We keep getting asked by farm shops, delis and people with big kitchens for a proper old-fashioned balance scale: two pans, loose weights, no battery. They portion dry goods with it (tea, sweets, flour, spices) and it stands on show, so it should have the ornament of a nineteenth-century shop balance. Nobody sells by weight on it, so it needs no trade verification. We'd make about 2,000 a year. It's a mid-priced product: cost matters, but it mustn't feel cheap.

Each pan has to weigh up to 2 kg and hold half a litre of loose goods. The pans lift out for pouring and washing, and nothing may get in the way of a scoop from above. 2 g of difference has to show clearly, and at 2 kg it should be right within 5 g. People don't aim: 1 kg set 50 mm off the middle of a pan, in any direction, must read the same as in the middle. The pans should stay level within a degree as they move. Someone will put 3 kg on both pans, and that mustn't bend anything. Someone will also put 2 kg in one pan with the other empty; it has to stay on its feet and in working order.

It lives indoors on a level counter, gets floury, and is wiped with a damp cloth. The shelf space is 550 mm wide, 200 deep and 250 high. Keep it under 4 kg so one person can move it easily. No lead anywhere, because it's around food.

## Design

## What 2 g and a careless hand ask for

With arms of 150 mm, 2 g turns the beam with only 0.02 N × 150 = 3 N mm. All friction must stay well below that. Against it stand these loads:

- **Rated:** 20 N a pan. I allow 0.55 kg (5.4 N) for each pan with its carrier and 0.52 kg (5.1 N) for the beam, so the centre pivot carries 2 × 25.4 + 5.1 = 56 N.
- **Overload:** 30 N a pan, 35 N with the carrier.
- **Off centre:** 1 kg at 50 mm tries to turn its carrier with 500 N mm.
- **One pan alone:** 20 N on one side, with the beam on its stop.

## Pans on top, kept upright by a link

A clear space above the pans puts them over the beam, where they would fall over. Each pan therefore stands on a yoke with a stem below it, and a stay joins both stems to an anchor under the centre pivot. Beam, stay and stems form a parallelogram, so the pans stay upright and the place of the load doesn't count.

| Choice | Taken | Alternative | Why it loses |
|---|---|---|---|
| Pans | above the beam | hung below it | hangers lean in over the goods and meet the scoop |
| Main pivots | knife edges in V bearings | 6 mm pins | 56 N × 0.15 × 3 mm = 25 N mm of friction, against 3 |
| Stay joints | edges in notches | 3 mm pins | 1 kg at 50 mm: 9.3 N × 0.15 × 1.5 mm = 2.1 N mm at each of two joints |
| Stay below the beam's edges | 54 mm | 30 mm | 2 kg at 50 mm pushes 33 N across the knives; the Vs hold 1.15 × 25.4 = 29 N |
| Beam | two bars, a knife on each | one bar | a single 16 mm edge lets a pan tip forward about 10 mm off centre |
| Stops | 135 mm out | 75 mm out | 2 kg in one pan lifts the centre knives: 25.4 × 75 beats 5.1 × 75 + 5.4 × 225 |

The pans are 171 mm across on 300 mm centres, which leaves 129 mm between their rims for the indicator. The pivot is 84 mm above the counter and the stay 30 mm, so the stems' points still clear the counter by 8 mm at the bottom of their travel.

## Six knives in one plane

The two centre edges and four end edges lie in one plane, so the sensitivity doesn't change with load. All are 60° edges in 82° Vs. That leaves 11° of rocking room each side for a swing of 4.4°, and the V holds a sideways force of 1/tan 41° = 1.15 times the downward one.

The end bearings reach 45.7 mm from the middle, front and back. A load inside that keeps both knives seated; beyond it the carrier's own weight helps. Hard thrust plates and discs limit the end play to 0.3 mm at each end.

The beam's bars are 18 mm deep in the middle and about 4.6 mm thick after draft. Under overload each carries 17.7 N at 150 mm: 2,650 / 235 mm³ = 11 MPa. The end blocks sit low and bring the beam's centre of mass an estimated 10 mm below the edges. Its righting moment is then 5.1 N × 10 = 51 N mm a radian, and 2 g moves the needle's tip, 134.5 mm up, by 2.94 / 51 × 134.5 = 7.8 mm.

## A link that pulls and pushes

The stay takes 20 × 50 / 54 = 18.5 N from each pan, either way. At each joint one edge takes the pull and one the push. They lie 0.1 mm apart on one line, so in both directions the link is within 0.1 mm of the beam's arm. The blades pass through the stay askew and are twisted home, so no pins are needed. Slots let each stem be set 0.5 mm up or down until a load reads the same all over its pan.

## Nothing jumps off

The indicator's foot hooks round the beam's middle cross bar, 1.2 mm above it, while the V is 3 mm deep. A keeper screw passes 1 mm under each end block, so a yoke can't be lifted off with its pan.

## Making 2,000 a year

Patterns and laser programs suit this volume; dies for pressure casting don't.

| Piece | Material | Process and what it asks |
|---|---|---|
| Side frames, bridge, indicator, caps | cast iron | sand cast, painted; one parting, draft, 2 mm stock on fitted faces |
| Beam, yokes | ductile iron | the same; ductile because the beam has under 2 mm of iron beside its pressed centre knives |
| Knives, bearings | stainless steel 440C | turned, milled, hardened, ground; round shanks or bodies |
| Stay, stems, anchor, thrust plates and discs | stainless spring steel 301 | laser cut from hard strip, left bright; edges and notches milled |
| Cradles, shot covers | mild steel S235 | laser cut, painted; the cradles' tips bent |
| Pans | brass C260 | spun, polished; a wall that opens upward |
| Needle | stainless steel 304 | turned, taper ground |
| Keeper screws | cold-heading stainless steel 302HQ | headed, thread rolled |

Bought, all in stainless steel: slotted screws from M2.5 to M5, an M4 thin nut and 3 mm balls as trimming shot.

The beam's centre seats are reamed first. The end seats are then cut from them in one holding, to a position of 0.04 mm.

## Order of assembly

1. Screw the anchor to the bridge and twist the stay onto it.
2. Press the centre bearings into the frames; screw the frames to the bridge.
3. Drive in the knives, fit the needle, stone the edges to equal arms and file the bare beam to balance.
4. Lower the beam into the open heads. Slide in the indicator, then fit thrust plates and caps.
5. Build each yoke with its discs, bearings and cradle.
6. Twist the stems into the stay, lower the yokes, fit the keepers and screw on the stems.
7. Set the stems' heights, then zero with shot through the cradles' windows. Close the covers and lay in the pans.

## Check against the brief

| Target | Verdict |
|---|---|
| 550 × 200 × 250 mm | Met: 481 × 177 × 222.5, with the loose pans pushed outward |
| Under 4 kg | Estimate 3.1 kg; to be weighed |
| Half a litre a pan | Met: π × 82² × 27 = 570 cm³ |
| Pans lift out, clear above | Met: the pans rest loose in their cradles, and only the needle and the 23 mm wide indicator rise above them, in the 129 mm gap |
| 2 g shows clearly | 7.8 mm at the needle by calculation; to be tested |
| Within 5 g at 2 kg | Seats that leave the arms 0.08 mm apart give 0.08 / 150 × 2,000 = 1.1 g before stoning. The knives' own offset and lean add to that; 5 g allows 0.37 mm in all. The whole scale to be tested |
| 1 kg at 50 mm reads the same | To be tested; the knives should stay seated to about 55 mm on a diagonal, the worst direction |
| Level within 1° | Not fully shown: 0.2 mm of play over 54 mm is 0.2°; the arm error and the bending of a stem under 2 kg at 50 mm add about 0.1° each. The stay's spacing and the seats of stems and anchor have no close tolerance yet; each 0.1 mm there adds 0.1°, so limits must be set and summed |
| 3 kg on both pans | Met in the beam, the main bending member: 11 MPa, where a common ductile iron yields at about 250; the whole scale to be proof loaded |
| 2 kg in one pan | Stands: 20 × 50 = 1,000 N mm against 30 × 150 = 4,500. The centre knives stay seated to about 44 mm off centre without friction; beyond that they can climb until the hook stops them. Unless friction is shown to hold them, the centre Vs must be narrower, for which their 11° of rocking room leaves space; to be tested |
| No lead | The shot is steel. To be checked: the paint's grade, and the brass, which may hold lead as a trace |
| Period ornament | Met by the frames and indicator |
| Damp cloth, flour | To be tested for rust, the edges' wear and flour in the centre Vs, which open upward. The iron and the cradles are painted outside; knives, bearings, thrust plates and discs, linkage, needle and screws are stainless steel, which costs more, because blackened ones would have to be kept dry |
| Mid price | Not costed; castings, ground knives and hand fitting have to be priced at 2,000 a year |

Trade-offs I accept:

- The stay's edges and their notches are the same spring strip, softer than the knives, and will wear first.
- No screw adjusts the arms, and zero is set at the works.
- Nothing damps the swing, and about 2.7 g takes the beam to its stop.
- The needle stands over 9 mm behind the spike, so it must be read from straight in front.

Still open: a 2 kg load more than about 45 mm out on a diagonal can lift one knife; the keeper then catches the yoke. The buyer has to say whether 2 kg must read true that far out; if so, the end knives and their bearings must reach further apart.

design.py (build123d, millimetres) builds the pieces and their assembly, and ends with product, the parts list, where each made piece names the folder of its shop programs. Its other words: bodies: what moves as one, the first standing still; joins: how the copies of a body hold; joints: a tree, each at 0 in the pose drawn; holds_by: the pair that keeps a setting, or hand, or load; rattles: tumbles in a closed room; stops: copies that meet at the end of a range; loops: pins that close a linkage; order: each copy with the way it comes from, and how far; show: about six seconds of the product at work; carries: the load of its use; yearly: how many are made in a year; spec: the ratings, loads, sizes and flows of such a product; tolerances: datums, sizes and fits that matter, by piece. Part 1 of 2:

FILE: design.py
"""Roberval counter balance for 2 kg: cast iron, with knife edges and two brass pans."""
from functools import cache
from math import cos, radians, sin, tan

from build123d import *


# Linkage
ARM = 150  # centre edge to end edge, on beam and stay alike
EDGE_Z = 84  # centre edge above the counter
STAY_DROP = 54  # the stay's edges, in its middle plane, below the beam's
SWING, POSE = 4.4, 2.8
RATING = 20  # newtons on each pan
END_PLAY = 0.3  # at the thrust end of each knife
TIGHT, BEARING_TIGHT = 0.025, 0.03  # interference of the knives' shanks and of the bearings
DRAFT, STOCK = 5, 2  # castings: usual draft, and machining stock

# Slotted screws: thread, length, head across, head high, kind of head
FRAME_M, CAP_M, FIXING_M, CRADLE_M, KEEPER_M = 5, 4, 4, 2.5, 2.5
FRAME_SCREW = (FRAME_M, 16, 9.5, 3, "pan")  # ISO 1580
CAP_SCREW = (CAP_M, 12, 8.4, 2.7, "countersunk")  # ISO 2009
FIXING_SCREW = (FIXING_M, 10, 7, 2.6, "cheese")  # ISO 1207
CRADLE_SCREW = (CRADLE_M, 8, 4.7, 1.5, "countersunk")  # ISO 2009
CLEAR, SINK = {2.5: 2.9, 4: 4.5, 5: 5.5}, {2.5: 5.6, 4: 8.8}
CORE = {2.5: 2.05, 4: 3.3, 5: 4.2}
PITCH = {2.5: 0.45, 4: 0.7, 5: 0.8}
DRILL_POINT = 118

# Keeper screws, which pass under the beam's ends
KEEPER_D, KEEPER_L, KEEPER_HEAD, KEEPER_SLOT = 3.5, 19, (5, 2), (0.6, 0.9)
KEEPER_THREAD, KEEPER_NECK = 5, (2.2, 0.7)

# Knives and bearings
KNIFE_V = 60  # of all six edges
SHANK_D, SHANK_LEAD, SHANK_RELIEF = 6, 0.4, (5.6, 1.5)  # every knife is driven in up to its shoulder
BEARING_D, BEARING_L, BEARING_LEAD, BEARING_MOUTH = 8, 10, 0.4, 6.8
END_BEARING_L = 16  # gives the yoke a base wide enough to stay on both knives under a shifted load
BEARING_V, BEARING_ROOT = 82, 0.15
PIVOT_Y, PIVOT_SHANK, PIVOT_D, PIVOT_COLLAR, PIVOT_POINT = 32, 10, 7.5, 3, 1  # centre knife, from its shoulder
KNIFE_H, KNIFE_T, KNIFE_FOOT, KNIFE_FLARE = 15, 4, (9, 1), 4  # end knife; its foot is a round shoulder
KNIFE_SHANK, KNIFE_IN, KNIFE_UNDERCUT = 8.5, 6, 8  # its shank, its edge inward of the shank, and the angle under that tip

# Side frame: x from the middle, z from the counter, heights from its flat back
FRAME_Y = 38
WEB_H, RAIL_H, HEAD_H = 5, 7.5, 8
HEAD_Z, HEAD_D, HEAD_MOUTH = 81, 29.5, [(2, 3.5), (3.2, 5.6), (11.5, 13), (11.5, 20)]
PEDESTAL = [(16, 58), (15, 65), (10, 65.5), (9, 72)]
TOP_RAIL_Z, RAIL_W = 59.3, 5.6
ARCH = [(12.5, 39), (79, 48.3), (116, 46)]
BOWL_Z, BOWL_D, BOWL_DISH, PANEL_W, BOSS_W = 41.5, 30, 22, 27, 15
ROUNDEL_X, ROUNDEL_Z, ROUNDEL_D, ROUNDEL_DISH, ROUNDEL_BOSS, ROUNDEL_GAP = 92, 52.7, 26, 20, 14, 6.5
BALUSTER_X, LINK_W, LINK_L, LINK_BOSS = 53, 14.5, 12, (9, 5.5)
BALUSTER = [(0, 20.5), (8, 21.5), (8, 26), (4.5, 29), (4.8, 31), (7.8, 34.5), (4.3, 39), (4.6, 40.5), (7, 41.5), (7, 45.5), (0, 46.5)]
LOW_RAIL_Z, LOW_RAIL_W, LOW_RAIL_H = 18.5, 8.5, 6
BEAD_R, BEAD_W, DIAMOND, DIAMOND_SUNK, LEAF = 7.4, 7, 8.5, 4.2, [(13, 0), (12, 5), (0, 8.3)]
POST_X, POST_Z, POST_W, POST_L, POST_H, POST_R = 119.3, 52, 11, 28, 10, 3.6
FLUTE_W, FLUTE_L, FLUTE_DEPTH = 4, 20, 1.2
STOP_X, STOP_R, STOP_ROOT = 134.8, 2.5, (126, 3.2)  # the scroll's horn: centre and radius of its tip, and where its milled top runs out
SCROLL = [(120, 51), (137, 51), (137, 44), (130.5, 42), (131.5, 35.5), (137.5, 32), (141, 37.5), (145.5, 35.5),
          (145, 26), (129, 26), (127.5, 30), (123, 32.5), (120, 40)]
LEG_X, LEG_W, LEG_H, LEG_Z = 137, 16.5, 9, (10, 26)
ABACUS_Z, ABACUS_W, ABACUS_L, ABACUS_H = 26.3, 21.5, 5, 10
FOOT = [(128.5, 12), (146, 12), (149.5, 7), (152, -STOCK), (137.5, -STOCK), (135.5, 6)]
TOES = [(0, 13), (8.5, 11.5), (12, 9.5), (12.5, 6.5), (16, 4), (16.3, -STOCK), (0, -STOCK)]

# Bridge: z from the frame screws
BRIDGE_Z = 53.5
# mortises: place, size, corner, and play of the tenon; the middle one sets the frame lengthwise, the outer two set it level
MORTISES = [((0, 0), (18, 9), 3.2, (0.1, 0.6)), *(((x, 2), (8, 5), 2.2, (1.5, 0.1)) for x in (-BALUSTER_X, BALUSTER_X))]
MORTISE_DEPTH, TENON_L, TENON_BLOCK = 2, 3, 23
TENON_THREAD, DECK_THREAD = (12, 15), (8, 10.5)  # tapped and drilled depths
BRIDGE_PARTING, BRIDGE_BOTTOM, BRIDGE_DRAFT = 2.5, -6.5, 2
FLANGE_X, FLANGE_Y, FLANGE_TOP, FLANGE_TIP = 57, (27, 36.5), 5.5, 1
DECK_W, DECK_TOP = 32, 9.5
PAD_L, PAD_Y, PAD_TOP, PAD_BOTTOM = 10, 30.5, 6.2, -2.3
LUG_W, LUG_T, LUG_GAP = 22, 8.5, 3.5  # carries the anchor

# Beam: z from the line of the edges
BAR_Y, BAR_T, BEAM_PARTING, BEAM_DRAFT = 30, 5, -KNIFE_H, 1.5
BAR_TOP, BAR_BELLY, BAR_WAIST = -4.5, -22.5, (100, -16)
BLOCK_X, BLOCK_T, BLOCK_BOTTOM = (134, 163), 12, -24.5
CRANK_X, CRANK_HEEL = 120, [(121, -16.5), (127, -20.5), (133, -21.5), (136.5, BLOCK_BOTTOM - STOCK)]
CROSS_W, CROSS_TOP, CROSS_FILLET, HUB_D = 11, 7.5, 5, 17  # wide enough for reamed seats
CROSS_STEP = (24, 3.5, -5)  # milled for the centre knife's shoulder: length, corner and floor
TIE_X, TIE_W, TIE_H = 112, 8, 6  # cross bars under the pans
NEEDLE_D, NEEDLE_L, NEEDLE_TAPER, NEEDLE_POINT, NEEDLE_TIP, NEEDLE_TIP_R = 4, 127, 50, (3.1, 10), 1.9, 0.8
NEEDLE_FOOT, NEEDLE_THREAD, NEEDLE_LEAD, HUB_THREAD = 6, 10, 0.5, (8, 10.5)
NUT_FLATS, NUT_T = 7, 2  # ISO 4035, locks the needle

# Yoke: z from the line of the edges
YOKE_TOP, YOKE_BAR, YOKE_T, YOKE_DRAFT = 7.5, 12, 13, 2
SADDLE_T, SADDLE_BOTTOM, SADDLE_STOCK = 17, -12, 1.5
EAR_T, EAR_W, KEEPER_GAP = 6, 11, 1
STEM_LUG, STEM_LUG_T, STEM_LEDGE, STEM_SCREW_Z = (26, -20), 19, -8, -14
SHOT_ROOM, SHOT_DEPTH, SHOT_D = (12, 20, 3.5), 13, 3  # takes up to 12 g of steel shot to set zero
COVER, COVER_Y, COVER_PLAY, COVER_SCREW_Y = (16, 31, 3), 3.5, 0.5, 14
CRADLE_SCREW_Y, TOP_THREAD = 24.5, (7.5, 9)
DISC_D = 7.8

# Stay, stems and anchor, all of one strip; heights from the stay's edges
STRIP_T = 2
STAY_L, STAY_W, FORK_W, FORK_L = 315, 20, 6, 14
EYE_L, WINDOW_W, WINDOW_Y, WINDOW_R = 9, 3.3, 6.4, 0.5
EDGE_V, NOTCH_V, EDGE_PLAY, NOTCH_END, TWIST = 90, 120, 0.1, 2, 22
BLADE_W, BLADE_H, SHOULDER_W, STEM_POINT = 11, 3, 14, 10
STEM_W, STEM_NECK, STEM_SET, BLADE_SCREW_X = 24, 20, 0.5, 5  # a stem can be set so far up or down
ANCHOR_W, ANCHOR_SCREW, ANCHOR_POINT = 20, 9.5, 7

# Pans and cradles
PAN_D, PAN_H, PAN_T, PAN_SLOPE, PAN_CORNER, PAN_BEAD, PAN_CURL = 171, 28, 0.6, 3.5, 2.5, 1.2, 175
CRADLE_W, CRADLE_R, CRADLE_TIP, CRADLE_BEND, CRADLE_ANGLE = 13, 84.5, 17, 2, 86
CRADLE_T = 2  # thick enough for countersinks
CRADLE_WEB, CRADLE_REST = 80, (60, 20)

# Caps
CAP_D, CAP_T, CAP_DISH, CAP_SCREW_Z = 30, 6, (26, 0.5), -7.8
THRUST_D, THRUST_T, THRUST_SEAT = 24, 1, (24.4, 0.8)

# Indicator: z from the bridge's deck
INDICATOR_Y, INDICATOR_T, HOOK_T = -10.5, 5, 7
RING_Z, RING_D, RING_BORE, RING_T = 126, 23, 15.4, 5.5
SPIKE, SPIKE_ROOT = [(2.4, 137.3), (1, 157), (0.3, 159.5)], 2.2
FLANK = [(9.2, 31), (11.3, 52), (4.5, 117.5)]
UPPER_SLOT = [(4.7, 77.5), (2.2, 111.5)]
LOWER_SLOT = [(5, 34), (7.4, 52), (6.6, 64.5)]
HOOK_Z, HOOK_R, THROAT_X, THROAT_R, HOOK_GAP = 21, 15.5, 9, 5, 1.2
SOLE_W, SOLE_T, SOLE_L, SOLE_SCREW = 33, 4, 16.5, (11.5, 11.5)

BLACK = "#2a2826 paint"

# Worked out
RIGHT, FRONT, UP = Vector(1, 0, 0), Vector(0, -1, 0), Vector(0, 0, 1)
SIDES = ((1, FRONT), (2, -FRONT))
PIVOT_L = FRAME_Y + HEAD_H - END_PLAY - PIVOT_Y
KNIFE_Y = BAR_Y + BLOCK_T / 2
KNIFE_OUT = END_BEARING_L - KNIFE_IN
EAR_Y = KNIFE_Y - KNIFE_IN - END_PLAY - STRIP_T
SADDLE_L = STRIP_T + END_BEARING_L
KEEPER_Z = BLOCK_BOTTOM - KEEPER_GAP - KEEPER_D / 2
BEARING_APEX = BEARING_ROOT * (1 - 1 / sin(radians(BEARING_V / 2)))
TENON_Y = FRAME_Y + MORTISE_DEPTH
STAY_Z = EDGE_Z - STAY_DROP
THROAT_Z = EDGE_Z + CROSS_TOP + HOOK_GAP - BRIDGE_Z - DECK_TOP
LEDGE_Z = BRIDGE_BOTTOM - 1.5
LUG_BOTTOM = STAY_Z - BRIDGE_Z + LUG_GAP
STOP_Z = EDGE_Z + STOP_R + (BLOCK_BOTTOM - STOP_R - STOP_X * sin(radians(SWING))) / cos(radians(SWING))
STEM_HAND, ANCHOR_HAND = 1, -1  # opposite, so that pull and push each run straight along the stay
STAY_JOINTS = [(-ARM, STEM_HAND), (0, ANCHOR_HAND), (ARM, STEM_HAND)]


def raised(height, way=FRONT, angle=DRAFT, edge=1.2, sketch=None, mode=Mode.ADD):
    """Raises the last sketch from the parting with draft, and rounds its top edges."""
    for solid in extrude(sketch, height, dir=way, mode=Mode.PRIVATE).solids():
        along = Axis((0, 0, 0), way)
        base, *walls, _ = solid.faces().sort_by(along)
        solid = solid.draft(walls, Plane(base.center(), z_dir=way), angle)
        add(solid.fillet(edge, solid.faces().sort_by(along)[-1].edges()) if edge else solid, mode=mode)


def both_sides(half):
    """The whole outline, from the points of its right half."""
    return half + [(-x, z) for x, z in reversed(half) if x]


def outline(points, mode=Mode.ADD):
    """A polygon, drawn anticlockwise."""
    turn = sum(a[0] * b[1] - a[1] * b[0] for a, b in zip(points, points[1:] + points[:1]))
    return Polygon(*points[::1 if turn > 0 else -1], align=None, mode=mode)


def tapped(size, thread, depth):
    """A blind tapped hole: the thread, and the drill's run beyond it."""
    Cylinder(size / 2, 2 * thread, mode=Mode.SUBTRACT)
    drilled(CORE[size], depth)


def drilled(d, depth):
    """A blind hole that ends in the drill's point."""
    point = d / 2 / tan(radians(DRILL_POINT / 2))
    with Locations((0, 0, -depth)):
        Cylinder(d / 2, depth, align=(Align.CENTER, Align.CENTER, Align.MIN), mode=Mode.SUBTRACT)
        Cone(0, d / 2, point, align=(Align.CENTER, Align.CENTER, Align.MAX), mode=Mode.SUBTRACT)


def vee_groove(length, depth, angle):
    """A V with its root along +x, and a round end at the origin."""
    half = depth * tan(radians(angle / 2))
    with BuildPart() as groove:
        with BuildSketch(Plane.YZ):
            outline(both_sides([(0, 0), (half, depth)]))
        extrude(amount=length)
        with BuildSketch(Plane.YZ):
            outline([(0, 0), (half, depth), (0, depth)])
        revolve(axis=Axis.Z, revolution_arc=180)
    return groove.part


@cache
def frame_casting():
    """The side frame as cast: flat back on y = 0, relief toward -y."""
    web = Plane.XZ.offset(WEB_H)
    roundels = (-ROUNDEL_X, ROUNDEL_Z), (ROUNDEL_X, ROUNDEL_Z)
    low_axis = Axis((0, 0, LOW_RAIL_Z), (1, 0, 0))
    with BuildPart() as casting:
        # top rail, and the arched rail under it
        with BuildSketch(Plane.XZ), Locations((0, TOP_RAIL_Z)):
            Rectangle(2 * POST_X, RAIL_W)
        raised(RAIL_H, angle=8)
        with BuildSketch(Plane.XZ):
            SlotArc(Edge.make_three_point_arc(*ARCH), RAIL_W)
        raised(RAIL_H, angle=8)
        # link between the rails with its oval boss, and the baluster below
        with BuildSketch(Plane.XZ), Locations((BALUSTER_X, ROUNDEL_Z)):
            Rectangle(LINK_W, LINK_L)
        raised(WEB_H, edge=0)
        with BuildSketch(web), Locations((BALUSTER_X, ROUNDEL_Z + 0.5)):
            SlotOverall(*LINK_BOSS)
        raised(RAIL_H - WEB_H, angle=15)
        with BuildSketch(Plane.XZ) as baluster:
            outline([(BALUSTER_X + r, z) for r, z in BALUSTER])
            fillet(baluster.vertices().filter_by(lambda v: v.X > BALUSTER_X + 1), 1.2)
        revolve(axis=Axis((BALUSTER_X, 0, 0), -UP), revolution_arc=180)
        # fluted low rail with sunk diamond and bead
        with BuildSketch(Plane.XZ), Locations((0, LOW_RAIL_Z)):
            Rectangle(2 * LEG_X, LOW_RAIL_W)
        raised(LOW_RAIL_H, angle=10, edge=0.8)
        with BuildSketch(Plane.XZ.offset(LOW_RAIL_H)), Locations((0, LOW_RAIL_Z)):
            Rectangle(2 * LEG_X - FLUTE_W, FLUTE_W)
        raised(FLUTE_DEPTH, -FRONT, 35, 0, mode=Mode.SUBTRACT)
        with BuildSketch(Plane.XZ), Locations((BALUSTER_X, LOW_RAIL_Z)):
            RegularPolygon(DIAMOND, 4)
        raised(HEAD_H + 0.5, angle=10, edge=0.8)
        with BuildSketch(Plane.XZ.offset(HEAD_H + 0.5)), Locations((BALUSTER_X, LOW_RAIL_Z)):
            RegularPolygon(DIAMOND_SUNK, 4)
        raised(FLUTE_DEPTH + 0.5, -FRONT, 45, 0, mode=Mode.SUBTRACT)
        with BuildSketch(Plane.XZ) as bead:
            with Locations((ROUNDEL_X, LOW_RAIL_Z)):
                Rectangle(BEAD_W, BEAD_R, align=(Align.CENTER, Align.MIN))
            fillet(bead.vertices().group_by(Axis.Y)[-1], BEAD_W / 2 - 0.1)
        revolve(axis=low_axis, revolution_arc=180)
        # fluted end post, scroll and leg
        with BuildSketch(Plane.XZ), Locations((POST_X, POST_Z)):
            RectangleRounded(POST_W, POST_L, POST_R)
        raised(POST_H, angle=10)
        with BuildSketch(Plane.XZ.offset(POST_H)), Locations((POST_X, POST_Z)):
            SlotOverall(FLUTE_L, FLUTE_W, rotation=90)
        raised(FLUTE_DEPTH, -FRONT, 35, 0, mode=Mode.SUBTRACT)
        with BuildSketch(Plane.XZ) as scroll:
            outline(SCROLL)
            fillet(scroll.vertices(), 2.2)
        raised(HEAD_H)
        with BuildSketch(Plane.XZ), Locations((LEG_X, ABACUS_Z)):
            Rectangle(ABACUS_W, ABACUS_L)
        raised(ABACUS_H, angle=3)
        with BuildSketch(Plane.XZ), Locations((LEG_X, sum(LEG_Z) / 2)):
            Rectangle(LEG_W, LEG_Z[1] - LEG_Z[0])
        raised(LEG_H, angle=3)
        # splayed foot, stepped toward the toe
        with BuildPart():
            with BuildSketch(Plane.XZ) as foot:
                outline(FOOT)
                fillet(foot.vertices().filter_by(lambda v: v.X > LEG_X - 3 and v.Y > 0), 5)
            raised(TOES[-2][0] + 1, angle=2, edge=0)
            with BuildSketch(Plane.YZ) as toes:
                outline([(-h, z) for h, z in TOES])
                fillet(toes.vertices().sort_by(Axis.Y)[2:5:2], 3)
            extrude(amount=STAY_L, mode=Mode.INTERSECT)
        mirror(about=Plane.YZ)
        # roundels, their rims open toward the slot between the rails
        with BuildSketch(Plane.XZ), Locations(*roundels):
            Circle(ROUNDEL_D / 2)
        raised(HEAD_H, angle=8, edge=0.8)
        with BuildSketch(Plane.XZ.offset(HEAD_H)), Locations(*roundels):
            Circle(ROUNDEL_DISH / 2)
        raised(HEAD_H - WEB_H, -FRONT, 25, 0, mode=Mode.SUBTRACT)
        with BuildSketch(Plane.XZ.offset(HEAD_H)), Locations(*roundels), Locations((0, 1)):
            Rectangle(ROUNDEL_D + 4, ROUNDEL_GAP)
        raised(HEAD_H - WEB_H, -FRONT, 25, 0, mode=Mode.SUBTRACT)
        with BuildSketch(web), Locations(*roundels):
            Circle(ROUNDEL_BOSS / 2)
        raised(RAIL_H - WEB_H, angle=15, edge=0.8)
        # leaf in the middle of the low rail
        with BuildSketch(Plane.XZ), Locations((0, LOW_RAIL_Z)):
            outline(both_sides(LEAF))
        revolve(axis=low_axis, revolution_arc=180)
        # centre panel, the bowl under it, and the boss of the frame screw
        with BuildSketch(Plane.XZ), Locations((0, BOWL_Z - 1)):
            Rectangle(PANEL_W, TOP_RAIL_Z - BOWL_Z, align=(Align.CENTER, Align.MIN))
        raised(WEB_H, edge=0)
        with BuildSketch(Plane.XZ), Locations((0, BOWL_Z)):
            Circle(BOWL_D / 2)
            Rectangle(BOWL_D + 1, BOWL_D, align=(Align.CENTER, Align.MIN), mode=Mode.SUBTRACT)
        raised(RAIL_H - 0.3)
        with BuildSketch(Plane.XZ.offset(HEAD_H)), Locations((0, BOWL_Z)):
            Circle(BOWL_DISH / 2)
        raised(HEAD_H - WEB_H, -FRONT, 25, 0, mode=Mode.SUBTRACT)
        with BuildSketch(web), Locations((0, BRIDGE_Z - 0.5)):
            RectangleRounded(BOSS_W + 2, BOSS_W + 2, 3.5)
        raised(1.8, angle=45, edge=0)
        with BuildSketch(Plane.XZ), Locations((0, BRIDGE_Z - 0.5)):
            RectangleRounded(BOSS_W, BOSS_W, 2.5)
        raised(HEAD_H + STOCK, edge=0)
        # pedestal and head, open at the top for the knife
        with BuildSketch(Plane.XZ):
            outline(both_sides(PEDESTAL))
        raised(RAIL_H - 0.3, edge=0.8)
        with BuildSketch(Plane.XZ), Locations((0, HEAD_Z)):
            Circle(HEAD_D / 2)
            outline(both_sides(HEAD_MOUTH), Mode.SUBTRACT)
        raised(HEAD_H + STOCK, angle=2, edge=0)
    return casting.part


def horn_line():
    """The milled top of the right horn, from the post out and round its tip."""
    root, tip = STOP_ROOT[0], STOP_X + STOP_R
    with BuildLine() as line:
        FilletPolyline((root, STOP_Z + 6), (root, STOP_Z), (root + 6, STOP_Z), radius=STOP_ROOT[1])
        FilletPolyline((root + 6, STOP_Z), (tip, STOP_Z), (tip, STOP_Z - 3), radius=STOP_R)
    return line.wire()


def make_side_frame():
    with BuildPart() as frame:
        add(frame_casting())
        split(bisect_by=Plane.XY)
        # seats of the cap and of the frame screw
        with BuildSketch(Plane.XZ.offset(HEAD_H)), Locations((0, HEAD_Z)):
            Rectangle(2 * HEAD_D, HEAD_Z)
        extrude(amount=2 * STOCK, mode=Mode.SUBTRACT)
        # bearing seat, and the holes of both screws
        with BuildSketch(Plane.XZ):
            with Locations((0, EDGE_Z)):
                Circle(BEARING_D / 2)
            with Locations((0, HEAD_Z + CAP_SCREW_Z)):
                Circle(CAP_M / 2)
            with Locations((0, BRIDGE_Z)):
                Circle(CLEAR[FRAME_M] / 2)
        extrude(amount=HEAD_H, mode=Mode.SUBTRACT)
        # mortises for the bridge
        with BuildSketch(Plane.XZ), Locations((0, BRIDGE_Z)):
            for at, size, corner, _ in MORTISES:
                with Locations(at):
                    RectangleRounded(*size, corner)
        extrude(amount=MORTISE_DEPTH, mode=Mode.SUBTRACT)
        # the horns stop the beam close to its end knives, so that a load on one pan leaves the centre edges seated
        with BuildSketch(Plane.XZ):
            with BuildLine():
                top = horn_line()
                add(top)
                Polyline(top @ 1, top @ 1 + (5, 0), top @ 0 + (16, 0), top @ 0)
            make_face()
            mirror(about=Plane.YZ)
        extrude(amount=POST_H, mode=Mode.SUBTRACT)
    return frame.part

@cache
def bridge_casting():
    """The bridge as cast, about the axis of the frame screws."""
    parting = Plane.XY.offset(BRIDGE_PARTING)
    inner, outer = FLANGE_Y
    with BuildPart() as casting:
        # flange, deepest at its root
        with BuildSketch(parting) as flange:
            with Locations((0, (inner + outer) / 2)):
                Rectangle(2 * FLANGE_X, outer - inner)
            fillet(flange.vertices().group_by(Axis.Y)[0], 6)
        raised(FLANGE_TOP - BRIDGE_PARTING, UP, BRIDGE_DRAFT, 0.8)
        raised(BRIDGE_PARTING - BRIDGE_BOTTOM, -UP, BRIDGE_DRAFT, 0, flange.sketch)
        with BuildSketch(Plane.XZ):
            outline([(0, BRIDGE_BOTTOM), (FLANGE_X, FLANGE_TIP), (FLANGE_X, BRIDGE_BOTTOM)])
            mirror(about=Plane.YZ)
        extrude(amount=-FRAME_Y, mode=Mode.SUBTRACT)
        # pads at its ends, which run on as the stock of the outer tenons
        with BuildSketch(parting) as pads, Locations((0, PAD_Y)), GridLocations(2 * BALUSTER_X, 0, 2, 1):
            Rectangle(PAD_L, TENON_Y + STOCK - PAD_Y, align=(Align.CENTER, Align.MIN))
        raised(PAD_TOP - BRIDGE_PARTING, UP, BRIDGE_DRAFT, 0)
        raised(BRIDGE_PARTING - PAD_BOTTOM, -UP, BRIDGE_DRAFT, 0, pads.sketch)
        # stock of the middle tenon
        with BuildSketch(parting) as block, Locations((0, inner)):
            Rectangle(TENON_BLOCK, TENON_Y + STOCK - inner, align=(Align.CENTER, Align.MIN))
        raised(FLANGE_TOP + 0.3 - BRIDGE_PARTING, UP, BRIDGE_DRAFT, 0)
        raised(BRIDGE_PARTING - BRIDGE_BOTTOM, -UP, BRIDGE_DRAFT, 0, block.sketch)
        mirror(about=Plane.XZ)
        # cross piece; its top is the indicator's deck
        with BuildSketch(parting) as deck:
            Rectangle(DECK_W, 2 * inner + 2)
        raised(DECK_TOP + STOCK - BRIDGE_PARTING, UP, BRIDGE_DRAFT, 0)
        raised(BRIDGE_PARTING - BRIDGE_BOTTOM, -UP, BRIDGE_DRAFT, 0, deck.sketch)
        with BuildSketch(Plane.XY.offset(FLANGE_TOP)):  # blends it into the tenons
            Rectangle(TENON_BLOCK - 1, 2 * BAR_Y)
        raised(2.5, UP, 45, 0)
        # lug for the anchor, and its blend
        with BuildSketch(Plane.XY.offset(BRIDGE_BOTTOM)) as lug, Locations((STOCK - STRIP_T / 2, 0)):
            Rectangle(LUG_T + STOCK, LUG_W, align=(Align.MAX, Align.CENTER))
        raised(BRIDGE_BOTTOM - LUG_BOTTOM + STOCK, -UP, BRIDGE_DRAFT, 0)
        raised(1.4, -UP, 45, 0, offset(lug.sketch, 1.3, kind=Kind.INTERSECTION, mode=Mode.PRIVATE))
    return casting.part


def make_bridge():
    with BuildPart() as bridge:
        add(bridge_casting())
        split(bisect_by=Plane.XY.offset(DECK_TOP), keep=Keep.BOTTOM)
        # three tenons a side, their ends in one plane, the middle one tapped for the frame screw
        for side in (1, -1):
            end = Plane((0, side * TENON_Y, 0), x_dir=(-side, 0, 0), z_dir=(0, side, 0))
            split(bisect_by=end, keep=Keep.BOTTOM)
            with BuildSketch(end):
                Rectangle(3 * FLANGE_X, TENON_BLOCK)
                for at, size, corner, play in MORTISES:
                    with Locations(at):
                        RectangleRounded(size[0] - play[0], size[1] - play[1], corner, mode=Mode.SUBTRACT)
            extrude(amount=-TENON_L, mode=Mode.SUBTRACT)
            with Locations(end):
                tapped(FRAME_M, *TENON_THREAD)
        # seat and ledge of the anchor, and its screws
        split(bisect_by=Plane.XY.offset(LUG_BOTTOM))
        with Locations((-STRIP_T / 2, 0, LEDGE_Z)):
            Box(2 * STOCK, 2 * LUG_W, BRIDGE_Z, align=(Align.MIN, Align.CENTER, Align.MAX), mode=Mode.SUBTRACT)
        with Locations(Plane.YZ * Pos(0, STAY_Z - BRIDGE_Z + ANCHOR_SCREW)), GridLocations(2 * BLADE_SCREW_X, 0, 2, 1):
            Hole(FIXING_M / 2)
        # the indicator's screws
        with Locations((0, INDICATOR_Y - SOLE_SCREW[1], DECK_TOP)), GridLocations(2 * SOLE_SCREW[0], 0, 2, 1):
            tapped(FIXING_M, *DECK_THREAD)
    return bridge.part


@cache
def beam_casting():
    """The beam as cast, about its centre edge."""
    parting = Plane.XY.offset(BEAM_PARTING)
    root, tip = BLOCK_X
    with BuildPart() as casting:
        # one bar with its end blocks: drafted both ways in plan, then cut to its side view
        with BuildSketch(parting) as plan:
            outline(both_sides([(tip, BAR_Y), (tip, BAR_Y + BLOCK_T), (root, BAR_Y + BLOCK_T), (root - 4, BAR_Y + BAR_T)]))
            fillet(plan.vertices(), 2)
        raised(-BEAM_PARTING, UP, BEAM_DRAFT, 0)
        raised(-BEAM_PARTING, -UP, BEAM_DRAFT, 0, plan.sketch)
        with BuildSketch(Plane.XZ) as side:
            shelf = BEAM_PARTING + STOCK
            outline(both_sides([(0, BAR_BELLY), BAR_WAIST, *CRANK_HEEL, (tip + 1, BLOCK_BOTTOM - STOCK),
                                (tip + 1, shelf), (root, shelf), (CRANK_X, BAR_TOP - 0.5), (0, BAR_TOP)]))
            fillet(side.vertices().filter_by(lambda v: 0 < abs(v.X) < tip), 4)
        extrude(amount=-2 * BAR_Y, mode=Mode.INTERSECT)
        back = [f for f in casting.faces() if f.normal_at().Z > 0.7 and f.center().Z > BEAM_PARTING + 2]
        fillet([e for f in back for e in f.edges() if e.length > 100], 1.2)
        mirror(about=Plane.XZ)
        # middle cross bar with the needle's hub
        with BuildSketch(parting):
            Rectangle(CROSS_W, 2 * (BAR_Y + BAR_T) - 0.4)
        raised(CROSS_TOP + STOCK - 0.2 - BEAM_PARTING, UP, 2.5, 3)
        with BuildSketch(parting):  # fillets into the bars, their ends sunk in the iron
            Rectangle(CROSS_W + 2 * CROSS_FILLET, 2 * BAR_Y + BAR_T)
            with GridLocations(3 * CROSS_W - 1, 0, 2, 1):
                RectangleRounded(2 * CROSS_W, 2 * BAR_Y + 1, CROSS_FILLET, mode=Mode.SUBTRACT)
        raised(BAR_TOP - 1.5 - BEAM_PARTING, UP, BEAM_DRAFT, 0)
        with BuildSketch(parting):
            Circle(HUB_D / 2)
        raised(CROSS_TOP + STOCK - BEAM_PARTING, UP, 3, 0)
        # cross bars under the pans
        with BuildSketch(parting), GridLocations(2 * TIE_X, 0, 2, 1):
            Rectangle(TIE_W, 2 * BAR_Y + BAR_T)
        raised(TIE_H, UP)
    return casting.part


def make_beam():
    with BuildPart() as beam:
        add(beam_casting())
        split(bisect_by=Plane.XY.offset(CROSS_TOP), keep=Keep.BOTTOM)
        split(bisect_by=Plane.XY.offset(BLOCK_BOTTOM))
        # tops of the blocks, and the seats of the end knives
        with BuildSketch(Plane.XZ):
            with Locations((BLOCK_X[0], BEAM_PARTING)):
                Rectangle(2 * (ARM - BLOCK_X[0]), 2 * STOCK, align=Align.MIN)
            mirror(about=Plane.YZ)
        extrude(amount=2 * BAR_Y, both=True, mode=Mode.SUBTRACT)
        with GridLocations(2 * ARM, 2 * KNIFE_Y, 2, 2):
            Hole(SHANK_D / 2)
        # shoulders and seats of the centre knives, and the needle's thread
        length, corner, floor = CROSS_STEP
        with BuildSketch(Plane.XY.offset(floor)), GridLocations(0, 2 * PIVOT_Y + CROSS_W, 1, 2):
            RectangleRounded(length, CROSS_W, corner)
        extrude(amount=CROSS_TOP - floor, mode=Mode.SUBTRACT)
        for side in (1, -1):
            with Locations(Plane((0, side * PIVOT_Y, 0), z_dir=(0, side, 0))):
                drilled(SHANK_D, PIVOT_SHANK + 1)
        with Locations((0, 0, CROSS_TOP)):
            tapped(NEEDLE_D, *HUB_THREAD)
    return beam.part


def shank(length):
    """Half section of a knife's shank, from its end up to the shoulder on z = 0."""
    r, (neck, neck_l) = (SHANK_D + TIGHT) / 2, SHANK_RELIEF
    return [(0, -length), (r - SHANK_LEAD, -length), (r, 2 * SHANK_LEAD - length), (r, -neck_l), (neck / 2, -neck_l), (neck / 2, 0)]


def make_centre_knife():
    """Along z from its shoulder; its edge lies on its axis and looks toward -y. It is driven by the face of its collar"""
    with BuildPart() as knife:
        with BuildSketch(Plane.XZ):
            outline([*shank(PIVOT_SHANK), (PIVOT_D / 2, 0), (PIVOT_D / 2, PIVOT_L - PIVOT_POINT), (0, PIVOT_L)])
        revolve(axis=Axis.Z)
        with BuildSketch(Plane.XY.offset(PIVOT_COLLAR)):
            outline(both_sides([(0, -PIVOT_D), (PIVOT_D, -PIVOT_D), (PIVOT_D, PIVOT_D / tan(radians(KNIFE_V / 2))), (0, 0)]))
        extrude(amount=PIVOT_L, mode=Mode.SUBTRACT)
    return knife.part


def make_end_knife():
    """Along z from its shoulder, its edge along y, the long end toward -y. The short end is undercut, so that only the edge's tip can touch the thrust disc."""
    foot_d, foot_t = KNIFE_FOOT
    with BuildPart() as knife:
        with BuildSketch(Plane.XZ):
            outline([*shank(KNIFE_SHANK), (foot_d / 2, 0), (KNIFE_OUT, KNIFE_H), (0, KNIFE_H)])
        revolve(axis=Axis.Z)
        with BuildSketch(Plane.XZ) as waste:
            outline([(0, KNIFE_H), (KNIFE_T / 2, KNIFE_H - KNIFE_T / 2 / tan(radians(KNIFE_V / 2))), (KNIFE_T / 2, foot_t),
                     (KNIFE_OUT, foot_t), (KNIFE_OUT, KNIFE_H + 1)])
            fillet(waste.vertices().group_by(Axis.Y)[0].sort_by(Axis.X)[0], KNIFE_FLARE)
            mirror(about=Plane.YZ)
        extrude(amount=KNIFE_OUT, both=True, mode=Mode.SUBTRACT)
        with BuildSketch(Plane.YZ):
            heel = KNIFE_IN - (KNIFE_H - foot_t) * tan(radians(KNIFE_UNDERCUT))
            outline([(KNIFE_IN, KNIFE_H), (heel, foot_t), (KNIFE_OUT, foot_t), (KNIFE_OUT, KNIFE_H)])
        extrude(amount=KNIFE_OUT, both=True, mode=Mode.SUBTRACT)
    return knife.part


def make_bearing(length=BEARING_L):
    """Along z; the V opens toward +y. Its root lies on its axis, so that the pivot line stays put however it is turned"""
    with BuildPart() as bearing:
        Cylinder((BEARING_D + BEARING_TIGHT) / 2, length)
        chamfer(bearing.edges().filter_by(GeomType.CIRCLE), BEARING_LEAD)
        with BuildSketch() as vee:
            with Locations((0, BEARING_APEX)):
                outline(both_sides([(0, 0), (BEARING_D * tan(radians(BEARING_V / 2)), BEARING_D)]))
            fillet(vee.vertices().sort_by(Axis.Y)[0], BEARING_ROOT)
        extrude(amount=length, both=True, mode=Mode.SUBTRACT)
    return bearing.part


def make_end_bearing():
    return make_bearing(END_BEARING_L)


def make_thrust_disc():
    """Lies behind an end bearing, and takes the tip of its knife"""
    with BuildPart() as disc:
        with BuildSketch():
            Circle(DISC_D / 2)
        extrude(amount=STRIP_T)
    return disc.part


def make_needle():
    """Its foot, below z = 0, is screwed into the beam."""
    r = NEEDLE_D / 2
    with BuildPart() as needle:
        with BuildSketch(Plane.XZ) as profile:
            outline([(0, -NEEDLE_FOOT), (r - NEEDLE_LEAD, -NEEDLE_FOOT), (r, NEEDLE_LEAD - NEEDLE_FOOT), (r, NEEDLE_L - NEEDLE_TAPER),
                     (NEEDLE_POINT[0] / 2, NEEDLE_L - NEEDLE_POINT[1]), (NEEDLE_TIP / 2, NEEDLE_L), (0, NEEDLE_L)])
            fillet(profile.vertices().group_by(Axis.Y)[-1].sort_by(Axis.X)[-1], NEEDLE_TIP_R)
        revolve(axis=Axis.Z)
    return needle.part


def make_needle_nut():
    with BuildPart() as nut:
        with BuildSketch():
            RegularPolygon(NUT_FLATS / 2, 6, major_radius=False)
            Circle(NEEDLE_D / 2, mode=Mode.SUBTRACT)
        extrude(amount=NUT_T)
    return nut.part


@cache
def yoke_casting():
    """The yoke as cast, about the line of its bearings; it parts on x = 0."""
    top = YOKE_TOP + STOCK
    with BuildPart() as casting:
        # bar, and the lug for the stem
        with BuildSketch(Plane.YZ), Locations((0, top)):
            Rectangle(2 * EAR_Y, YOKE_BAR + STOCK, align=(Align.CENTER, Align.MAX))
        raised(YOKE_T / 2, RIGHT, YOKE_DRAFT, 0)
        with BuildSketch(Plane.YZ), Locations((0, top)):
            Rectangle(STEM_LUG[0], top - STEM_LUG[1], align=(Align.CENTER, Align.MAX))
        raised(STEM_LUG_T / 2, RIGHT, YOKE_DRAFT, 1)
        # saddle over the knife
        with BuildSketch(Plane.YZ), Locations((EAR_Y - EAR_T + 2, top)):
            Rectangle(EAR_T - 2 + SADDLE_L + STOCK, top - SADDLE_BOTTOM, align=(Align.MIN, Align.MAX))
        raised(SADDLE_T / 2, RIGHT, YOKE_DRAFT, 1)
        # ear, round at its end
        with BuildPart():
            with BuildSketch(Plane.YZ), Locations((EAR_Y - EAR_T, top)):
                Rectangle(EAR_T + STOCK, top - KEEPER_Z + EAR_W, align=(Align.MIN, Align.MAX))
            raised(EAR_W, RIGHT, YOKE_DRAFT, 0)
            with BuildSketch(Plane.XZ):
                SlotCenterPoint((0, 0), (0, KEEPER_Z), EAR_W)
            extrude(amount=-2 * EAR_Y, mode=Mode.INTERSECT)
        mirror(about=Plane.YZ)
        mirror(about=Plane.XZ)
    return casting.part


def make_yoke():
    with BuildPart() as yoke:
        add(yoke_casting())
        split(bisect_by=Plane.XY.offset(YOKE_TOP), keep=Keep.BOTTOM)
        # seat of thrust disc and bearing, the ear's face and the keeper's thread
        for side in (1, -1):
            face = Plane((0, side * EAR_Y, 0), x_dir=(-side, 0, 0), z_dir=(0, side, 0))
            split(bisect_by=face.offset(SADDLE_L), keep=Keep.BOTTOM)
            with BuildSketch(face):
                Circle(BEARING_D / 2)
                Rectangle(BEARING_MOUTH, -SADDLE_BOTTOM, align=(Align.CENTER, Align.MAX))
                with Locations((0, SADDLE_BOTTOM + SADDLE_STOCK)):
                    Rectangle(2 * SADDLE_T, -2 * KEEPER_Z, align=(Align.CENTER, Align.MAX))
            extrude(amount=SADDLE_L, mode=Mode.SUBTRACT)
            with Locations(face * Pos(0, KEEPER_Z)):
                Hole(KEEPER_M / 2, EAR_T + 1)
        # seat and threads of the stem, on the outer side, where a screwdriver reaches them
        with Locations((STRIP_T / 2, 0, STEM_LEDGE)):
            Box(YOKE_T, STEM_LUG[0] + 2, -STEM_LUG[1], align=(Align.MAX, Align.CENTER, Align.MAX), mode=Mode.SUBTRACT)
        with Locations(Plane.YZ * Pos(0, STEM_SCREW_Z)), GridLocations(2 * BLADE_SCREW_X, 0, 2, 1):
            Hole(FIXING_M / 2)
        # threads of cradle and cover, and the room for the shot
        with Locations(*((0, y, YOKE_TOP) for y in (-CRADLE_SCREW_Y, COVER_SCREW_Y, CRADLE_SCREW_Y))):
            tapped(CRADLE_M, *TOP_THREAD)
        with BuildSketch(Plane.XY.offset(YOKE_TOP)):
            RectangleRounded(*SHOT_ROOM)
        extrude(amount=-SHOT_DEPTH, mode=Mode.SUBTRACT)
    return yoke.part


def make_shot():
    """One grain; the lighter side gets as many more as zero needs"""
    with BuildPart() as grain:
        Sphere(SHOT_D / 2)
    return grain.part


def make_shot_cover():
    """Lies flush in the cradle's window, under the pan"""
    with BuildPart() as cover:
        with BuildSketch(), Locations((0, COVER_Y)):
            RectangleRounded(*COVER)
        extrude(amount=CRADLE_T)
        with Locations((0, COVER_SCREW_Y, CRADLE_T)):
            CounterSinkHole(CLEAR[CRADLE_M] / 2, SINK[CRADLE_M] / 2, counter_sink_angle=90)
    return cover.part


def keeper_outline(thread):
    """Half section of the keeper screw, from its tip to its top; z = 0 is the shoulder that it seats on."""
    (head_d, head_h), (neck, neck_l) = KEEPER_HEAD, KEEPER_NECK
    shank = [(thread / 2, -neck_l), (neck / 2, -neck_l)] if thread > neck else []
    with BuildSketch() as half:
        outline([(0, -KEEPER_THREAD), (thread / 2, -KEEPER_THREAD), *shank, (neck / 2, 0), (KEEPER_D / 2, 0), (KEEPER_D / 2, KEEPER_L),
                 (head_d / 2, KEEPER_L), (head_d / 2, KEEPER_L + head_h), (0, KEEPER_L + head_h)])
        fillet(half.vertices().group_by(Axis.Y)[-1].sort_by(Axis.X)[-1], 0.8 * head_h)
    return half.face()


def make_keeper_screw():
    with BuildPart() as keeper:
        revolve(Plane.XZ * keeper_outline(KEEPER_M), Axis.Z)
        with Locations((0, 0, KEEPER_L + KEEPER_HEAD[1])):
            Box(KEEPER_HEAD[0], KEEPER_SLOT[0], 2 * KEEPER_SLOT[1], mode=Mode.SUBTRACT)
    return keeper.part


def notched(blank, hand):
    """A blade, flat on z = 0. Each half is notched from its own face to the middle, so that both roots lie on one line, y = 0"""
    groove = vee_groove(BLADE_W, STRIP_T, NOTCH_V)
    with BuildPart() as blade:
        extrude(blank, STRIP_T)
        for side in (1, -1):
            with Locations(Plane((side * hand * NOTCH_END, 0, STRIP_T / 2), x_dir=(side * hand, 0, 0), z_dir=(0, 0, side))):
                add(groove, mode=Mode.SUBTRACT)
    return blade.part


def stem_blank():
    """The stem's outline about its notches; its slots set their height"""
    top = STAY_DROP + STEM_LEDGE - 2 * STEM_SET
    with BuildSketch() as blank:
        outline(both_sides([(0.5, -STEM_POINT), (BLADE_W / 2, -BLADE_H), (BLADE_W / 2, BLADE_H), (SHOULDER_W / 2, BLADE_H),
                            (SHOULDER_W / 2, STEM_NECK), (STEM_W / 2, STAY_DROP + STEM_LUG[1]), (STEM_W / 2, top)]))
        fillet(blank.vertices().group_by(Axis.Y)[-1], 1)
        with Locations((0, STAY_DROP + STEM_SCREW_Z)), GridLocations(2 * BLADE_SCREW_X, 0, 2, 1):
            SlotCenterToCenter(2 * STEM_SET, CLEAR[FIXING_M], rotation=90, mode=Mode.SUBTRACT)
    return blank.face()


def make_stem():
    return notched(stem_blank(), STEM_HAND)


def anchor_blank():
    """The anchor's outline about its notches; its top lies against the bridge's ledge"""
    top = BRIDGE_Z + LEDGE_Z - STAY_Z
    with BuildSketch() as blank:
        outline(both_sides([(NOTCH_END, -ANCHOR_POINT), (BLADE_W / 2, -BLADE_H), (BLADE_W / 2, BLADE_H), (ANCHOR_W / 2, BLADE_H + 2), (ANCHOR_W / 2, top)]))
        fillet(blank.vertices().filter_by(lambda v: abs(v.X) > BLADE_W / 2 + 1), 1)
        with Locations((0, ANCHOR_SCREW)), GridLocations(2 * BLADE_SCREW_X, 0, 2, 1):
            Circle(CLEAR[FIXING_M] / 2, mode=Mode.SUBTRACT)
    return blank.face()


def make_anchor():
    return notched(anchor_blank(), ANCHOR_HAND)


def stay_blank(stock=0.0):
    """The stay in plan, forked at both ends; stock: left on its six edges."""
    with BuildSketch() as plan:
        Rectangle(STAY_L, STAY_W)
        with GridLocations(STAY_L, 0, 2, 1):
            RectangleRounded(2 * FORK_L, FORK_W, 2, mode=Mode.SUBTRACT)
        fillet(plan.vertices().filter_by(lambda v: abs(v.X) > ARM), 0.8)
        # an eye for the anchor, and two staggered windows at each joint, in which a blade is twisted home
        RectangleRounded(EYE_L, FORK_W, 1, mode=Mode.SUBTRACT)
        for x, hand in STAY_JOINTS:
            for side in (1, -1):
                with Locations((x + side * (EDGE_PLAY / 2 - stock - WINDOW_W / 2), side * hand * WINDOW_Y / 2)):
                    RectangleRounded(WINDOW_W, WINDOW_Y, WINDOW_R, mode=Mode.SUBTRACT)
    return plan.face()


def make_stay():
    """Flat on z = 0. At each joint one edge takes the pull and one the push, and both lie on one line"""
    bevel = vee_groove(WINDOW_Y / 2, STRIP_T, EDGE_V)
    with BuildPart() as stay:
        extrude(stay_blank(), STRIP_T)
        for x, hand in STAY_JOINTS:
            for side, face in ((1, 1), (1, -1), (-1, 1), (-1, -1)):
                root = (x + side * (EDGE_PLAY / 2 - WINDOW_R), side * hand * (WINDOW_Y - WINDOW_R), STRIP_T / 2 - face * WINDOW_R)
                with Locations(Plane(root, x_dir=(0, -side * hand, 0), z_dir=(0, 0, face))):
                    add(bevel, mode=Mode.SUBTRACT)
    return stay.part

def make_cradle():
    """Flat on z = 0, one arm along +x."""
    with BuildPart() as arm:
        with BuildSketch(Plane.XZ):
            with BuildLine() as inside:
                lean = (CRADLE_TIP - CRADLE_T) / tan(radians(CRADLE_ANGLE))
                FilletPolyline((0, CRADLE_T), (CRADLE_R, CRADLE_T), (CRADLE_R + lean, CRADLE_TIP), radius=CRADLE_BEND)
                offset(amount=CRADLE_T, side=Side.RIGHT)
            make_face()
        extrude(amount=CRADLE_W / 2, both=True)
    with BuildPart() as cradle:
        # the arms widen toward the middle, and rests between them keep the pan from tipping
        with BuildSketch():
            RegularPolygon(CRADLE_WEB, 3)
            with PolarLocations(CRADLE_REST[0] / 2, 3, start_angle=60):
                SlotOverall(*CRADLE_REST)
        extrude(amount=CRADLE_T)
        with PolarLocations(0, 3):
            add(arm.part)
        # window for the cover of the shot
        with BuildSketch(), Locations((0, COVER_Y)):
            RectangleRounded(COVER[0] + COVER_PLAY, COVER[1] + COVER_PLAY, COVER[2])
        extrude(amount=CRADLE_T, mode=Mode.SUBTRACT)
        with Locations((0, 0, CRADLE_T)), GridLocations(0, 2 * CRADLE_SCREW_Y, 1, 2):
            CounterSinkHole(CLEAR[CRADLE_M] / 2, SINK[CRADLE_M] / 2, counter_sink_angle=90)
    return cradle.part


def pan_line():
    """The inside of the pan from its axis to its rim, which is rolled outward."""
    slope = radians(PAN_SLOPE)
    top = Vector(PAN_D / 2 - PAN_BEAD * (1 + cos(slope)), PAN_H - PAN_BEAD * (1 - sin(slope)))
    with BuildLine() as line:
        wall = FilletPolyline((0, PAN_T), (top.X - (top.Y - PAN_T) * tan(slope), PAN_T), top, radius=PAN_CORNER)
        JernArc(top, wall % 1, PAN_BEAD, -PAN_CURL)
    return line.wire()


def make_pan():
    with BuildPart() as pan:
        with BuildSketch(Plane.XZ):
            with BuildLine():
                add(pan_line())
                offset(amount=PAN_T, side=Side.RIGHT)
            make_face()
        revolve(axis=Axis.Z)
    return pan.part


@cache
def cap_casting():
    """The cap as cast: a dished face inside a round rim."""
    with BuildPart() as casting:
        with BuildSketch(Plane.XY.offset(-STOCK)):
            Circle(CAP_D / 2)
        raised(CAP_T + STOCK, UP, 2, 1)
        with BuildSketch(Plane.XY.offset(CAP_T)):
            Circle(CAP_DISH[0] / 2)
        raised(CAP_DISH[1], -UP, 55, 0, mode=Mode.SUBTRACT)
    return casting.part


def make_cap():
    """Its back on z = 0; the screw lies toward -y."""
    with BuildPart() as cap:
        add(cap_casting())
        split(bisect_by=Plane.XY)
        Cylinder(THRUST_SEAT[0] / 2, 2 * THRUST_SEAT[1], mode=Mode.SUBTRACT)
        with Locations((0, CAP_SCREW_Z, CAP_T - CAP_DISH[1])):
            CounterSinkHole(CLEAR[CAP_M] / 2, SINK[CAP_M] / 2, counter_sink_angle=90)
    return cap.part


def make_thrust_plate():
    """Takes the point of the centre knife"""
    with BuildPart() as plate:
        with BuildSketch():
            Circle(THRUST_D / 2)
            with Locations((0, CAP_SCREW_Z)):
                Circle(CLEAR[CAP_M] / 2, mode=Mode.SUBTRACT)
        extrude(amount=THRUST_T)
    return plate.part


@cache
def indicator_casting():
    """The indicator as cast: flat back on y = 0."""
    with BuildPart() as casting:
        # upright with its two slots
        with BuildSketch(Plane.XZ) as upright:
            with BuildLine():
                flank = ThreePointArc(*FLANK)
                Line(flank @ 1, (0, FLANK[2][1]))
                Line(flank @ 0, (0, FLANK[0][1]))
                mirror(about=Plane.YZ)
            make_face()
            fillet(upright.vertices().filter_by(lambda v: abs(v.X) > 1), 1.5)
        raised(INDICATOR_T, angle=3, edge=0.8)
        with BuildSketch(Plane.XZ.offset(INDICATOR_T)) as slots:
            outline(both_sides(UPPER_SLOT))
            fillet(slots.vertices().group_by(Axis.Y)[0], 4)
            fillet(slots.vertices().group_by(Axis.Y)[-1], 2)
            with BuildLine():
                side = ThreePointArc(*LOWER_SLOT)
                mirror(about=Plane.YZ)
                TangentArc(side @ 1, (-LOWER_SLOT[2][0], LOWER_SLOT[2][1]), tangent=side % 1)
                Line(side @ 0, (-LOWER_SLOT[0][0], LOWER_SLOT[0][1]))
            make_face()
        raised(INDICATOR_T, -FRONT, 3, 0, mode=Mode.SUBTRACT)
        # stock of the spike, and the ring
        with BuildSketch(Plane.XZ), Locations((0, RING_Z)):
            Rectangle(2 * (SPIKE[0][0] + STOCK), SPIKE[-1][1] + STOCK - RING_Z, align=(Align.CENTER, Align.MIN))
        raised(INDICATOR_T, angle=3, edge=0)
        with BuildSketch(Plane.XZ), Locations((0, RING_Z)):
            Circle(RING_D / 2)
        raised(RING_T, angle=3, edge=1)
        with BuildSketch(Plane.XZ.offset(RING_T)), Locations((0, RING_Z)):
            Circle(RING_BORE / 2)
        raised(RING_T, -FRONT, 3, 0, mode=Mode.SUBTRACT)
        # hook round the beam's cross bar, and the sole
        with BuildSketch(Plane.XZ) as hook:
            with Locations((0, HOOK_Z)):
                Circle(HOOK_R)
                Rectangle(HOOK_R, HOOK_Z, align=(Align.MIN, Align.MAX))
            with Locations((THROAT_X - STOCK, THROAT_Z - STOCK)):
                RectangleRounded(3 * HOOK_R, 3 * HOOK_R, THROAT_R, align=Align.MAX, mode=Mode.SUBTRACT)
            fillet(hook.vertices().sort_by(Axis.X)[0], 2.4)
        raised(HOOK_T, angle=3, edge=1)
        with BuildSketch(Plane.XZ), Locations((0, -STOCK)):
            Rectangle(SOLE_W, SOLE_T + 2 * STOCK, align=(Align.CENTER, Align.MIN))
        raised(SOLE_L, angle=2, edge=0)
    return casting.part


def make_indicator():
    with BuildPart() as indicator:
        add(indicator_casting())
        split(bisect_by=Plane.XY)
        # the spike
        with BuildSketch(Plane.XZ) as waste:
            outline(both_sides([(RING_D, SPIKE[-1][1] + RING_D), (RING_D, SPIKE[0][1]), *SPIKE]))
            fillet(waste.vertices().group_by(Axis.Y)[0].sort_by(Axis.X)[1:3], SPIKE_ROOT)
        extrude(amount=RING_T, mode=Mode.SUBTRACT)
        # the throat, which keeps the beam from jumping off its bearings
        with BuildSketch(Plane.XZ), Locations((THROAT_X, THROAT_Z)):
            RectangleRounded(3 * HOOK_R, THROAT_Z - SOLE_T, THROAT_R, align=Align.MAX)
        extrude(amount=SOLE_L, mode=Mode.SUBTRACT)
        # seats and holes of the screws
        with Locations((0, -HOOK_T - 0.5, SOLE_T)):
            Box(2 * SOLE_W, SOLE_L, SOLE_T, align=(Align.CENTER, Align.MAX, Align.MIN), mode=Mode.SUBTRACT)
        with Locations((0, -SOLE_SCREW[1], SOLE_T)), GridLocations(2 * SOLE_SCREW[0], 0, 2, 1):
            Hole(CLEAR[FIXING_M] / 2, 2 * SOLE_T)
    return indicator.part


def make_screw(d, length, head_d, head_h, kind):
    """A slotted screw, the shank toward -z; z = 0 is the face that it bears on, or the top of its countersink."""
    r, rim = d / 2, head_d / 2
    top = rim - SINK[d] / 2 + 0.1 if kind == "countersunk" else head_h
    with BuildPart() as screw:
        with BuildSketch(Plane.XZ) as profile:
            if kind == "countersunk":
                outline([(0, top - length), (r, top - length), (r, r - SINK[d] / 2), (rim, rim - SINK[d] / 2), (rim, top), (0, top)])
            else:
                outline([(0, -length), (r, -length), (r, 0), (rim, 0), (rim, top), (0, top)])
                fillet(profile.vertices().group_by(Axis.Y)[-1].sort_by(Axis.X)[-1], head_h * (0.8 if kind == "pan" else 0.2))
        revolve(axis=Axis.Z)
        with Locations((0, 0, top)):
            Box(head_d, d / 4, 0.9 * head_h, mode=Mode.SUBTRACT)
    return screw.part


def bought_screw(name, d, length, head_d, head_h, kind):
    start = -head_h if kind == "countersunk" else 0
    return {"bought": f"{name} M{d}x{length}", "material": "stainless steel A2", "finish": "steel",
            "threads": [{"male": True, "d": d, "pitch": PITCH[d], "from": [0, 0, start], "to": [0, 0, -length]}]}


def end_of(side, z):
    return Vector(side * ARM * cos(radians(POSE)), 0, z + side * ARM * sin(radians(POSE)))


def flanks(tenons):
    """A point on each of the six faces that locate a side frame: those of its mortises, or of the bridge's tenons."""
    (_, (width, _), _, (play, _)), *outer = MORTISES
    return [*((k * (width - tenons * play) / 2, 0) for k in (-1, 1)),
            *((x, z + k * (size[1] - tenons * play[1]) / 2) for (x, z), size, _, play in outer for k in (-1, 1))]


def carrier(n):
    """The copies that ride on one end of the beam: 1 left, 2 right."""
    pair = (2 * n - 1, 2 * n)
    return [*(f"{piece}-{n}" for piece in ("Yoke", "Stem", "Cradle", "Pan", "Shot cover")), f"Cradle screw-{n + 4}",
            *(f"{piece}-{k + first}" for k in pair
              for piece, first in (("End bearing", 0), ("Thrust disc", 0), ("Keeper screw", 0), ("Fixing screw", 4), ("Cradle screw", 0), ("Shot", 0)))]


def put(way, travel, *copies):
    return {"put": copies, "from": way, "travel": travel}


def twisted(way, side, copy):
    """A blade passes through the stay askew, and is twisted until the edges lie in its notches."""
    return put(way, 15, copy) | {"turn": {"at": end_of(side, STAY_Z), "axis": UP, "angle": TWIST}}


def carrier_steps(n):
    """A carrier is built aside and lowered on its knives, beside its stem; the keepers lock it."""
    a, b = 2 * n - 1, 2 * n
    way, side = (FRONT, -1) if n == 1 else (-FRONT, 1)
    return [{"group": f"carrier {n}", "steps": [
                {"put": [f"Yoke-{n}"]},
                *(put(end, 25, copy) for end, k in ((way, a), (-way, b)) for copy in (f"Thrust disc-{k}", f"End bearing-{k}")),
                put(UP, 10, f"Cradle-{n}"),
                put(UP, 15, f"Cradle screw-{a}", f"Cradle screw-{b}")]},
            twisted(UP, side, f"Stem-{n}"),
            put(UP, 70, f"@carrier {n}"),
            put(way, 30, f"Keeper screw-{a}"),
            put(-way, 30, f"Keeper screw-{b}"),
            put(RIGHT * side, 20, f"Fixing screw-{a + 4}", f"Fixing screw-{b + 4}")]


if __name__ == "__main__":
    side_frame, bearing, cap, thrust_plate = make_side_frame(), make_bearing(), make_cap(), make_thrust_plate()
    centre_knife, end_knife, end_bearing, thrust_disc = make_centre_knife(), make_end_knife(), make_end_bearing(), make_thrust_disc()
    yoke, stem, cradle, pan, shot, shot_cover = make_yoke(), make_stem(), make_cradle(), make_pan(), make_shot(), make_shot_cover()
    frame_screw, cap_screw, fixing_screw = make_screw(*FRAME_SCREW), make_screw(*CAP_SCREW), make_screw(*FIXING_SCREW)
    cradle_screw, keeper = make_screw(*CRADLE_SCREW), make_keeper_screw()

    sides = [Rot(0, 0, 0), Rot(0, 0, 180)]  # front and rear
    facing, across = Rot(90, 0, 0), Plane.YZ.location
    bridge_at = Pos(0, 0, BRIDGE_Z)
    beam_at = Pos(0, 0, EDGE_Z) * Rot(0, -POSE, 0)
    heads = [side * Pos(0, -FRAME_Y - HEAD_H, HEAD_Z) * facing for side in sides]
    caps = [head * Pos(0, 0, THRUST_T - THRUST_SEAT[1]) for head in heads]
    ends = [Pos(end_of(-1, EDGE_Z)), Pos(end_of(1, EDGE_Z)) * Rot(0, 0, 180)]  # left and right
    saddles = [end * side * Pos(0, -EAR_Y, 0) * facing for end in ends for side in sides]
    outward = [end * Rot(0, 0, 180) * across for end in ends]
    anchor_at = Pos(0, 0, STAY_Z) * across
    deck = Pos(0, INDICATOR_Y, BRIDGE_Z + DECK_TOP)
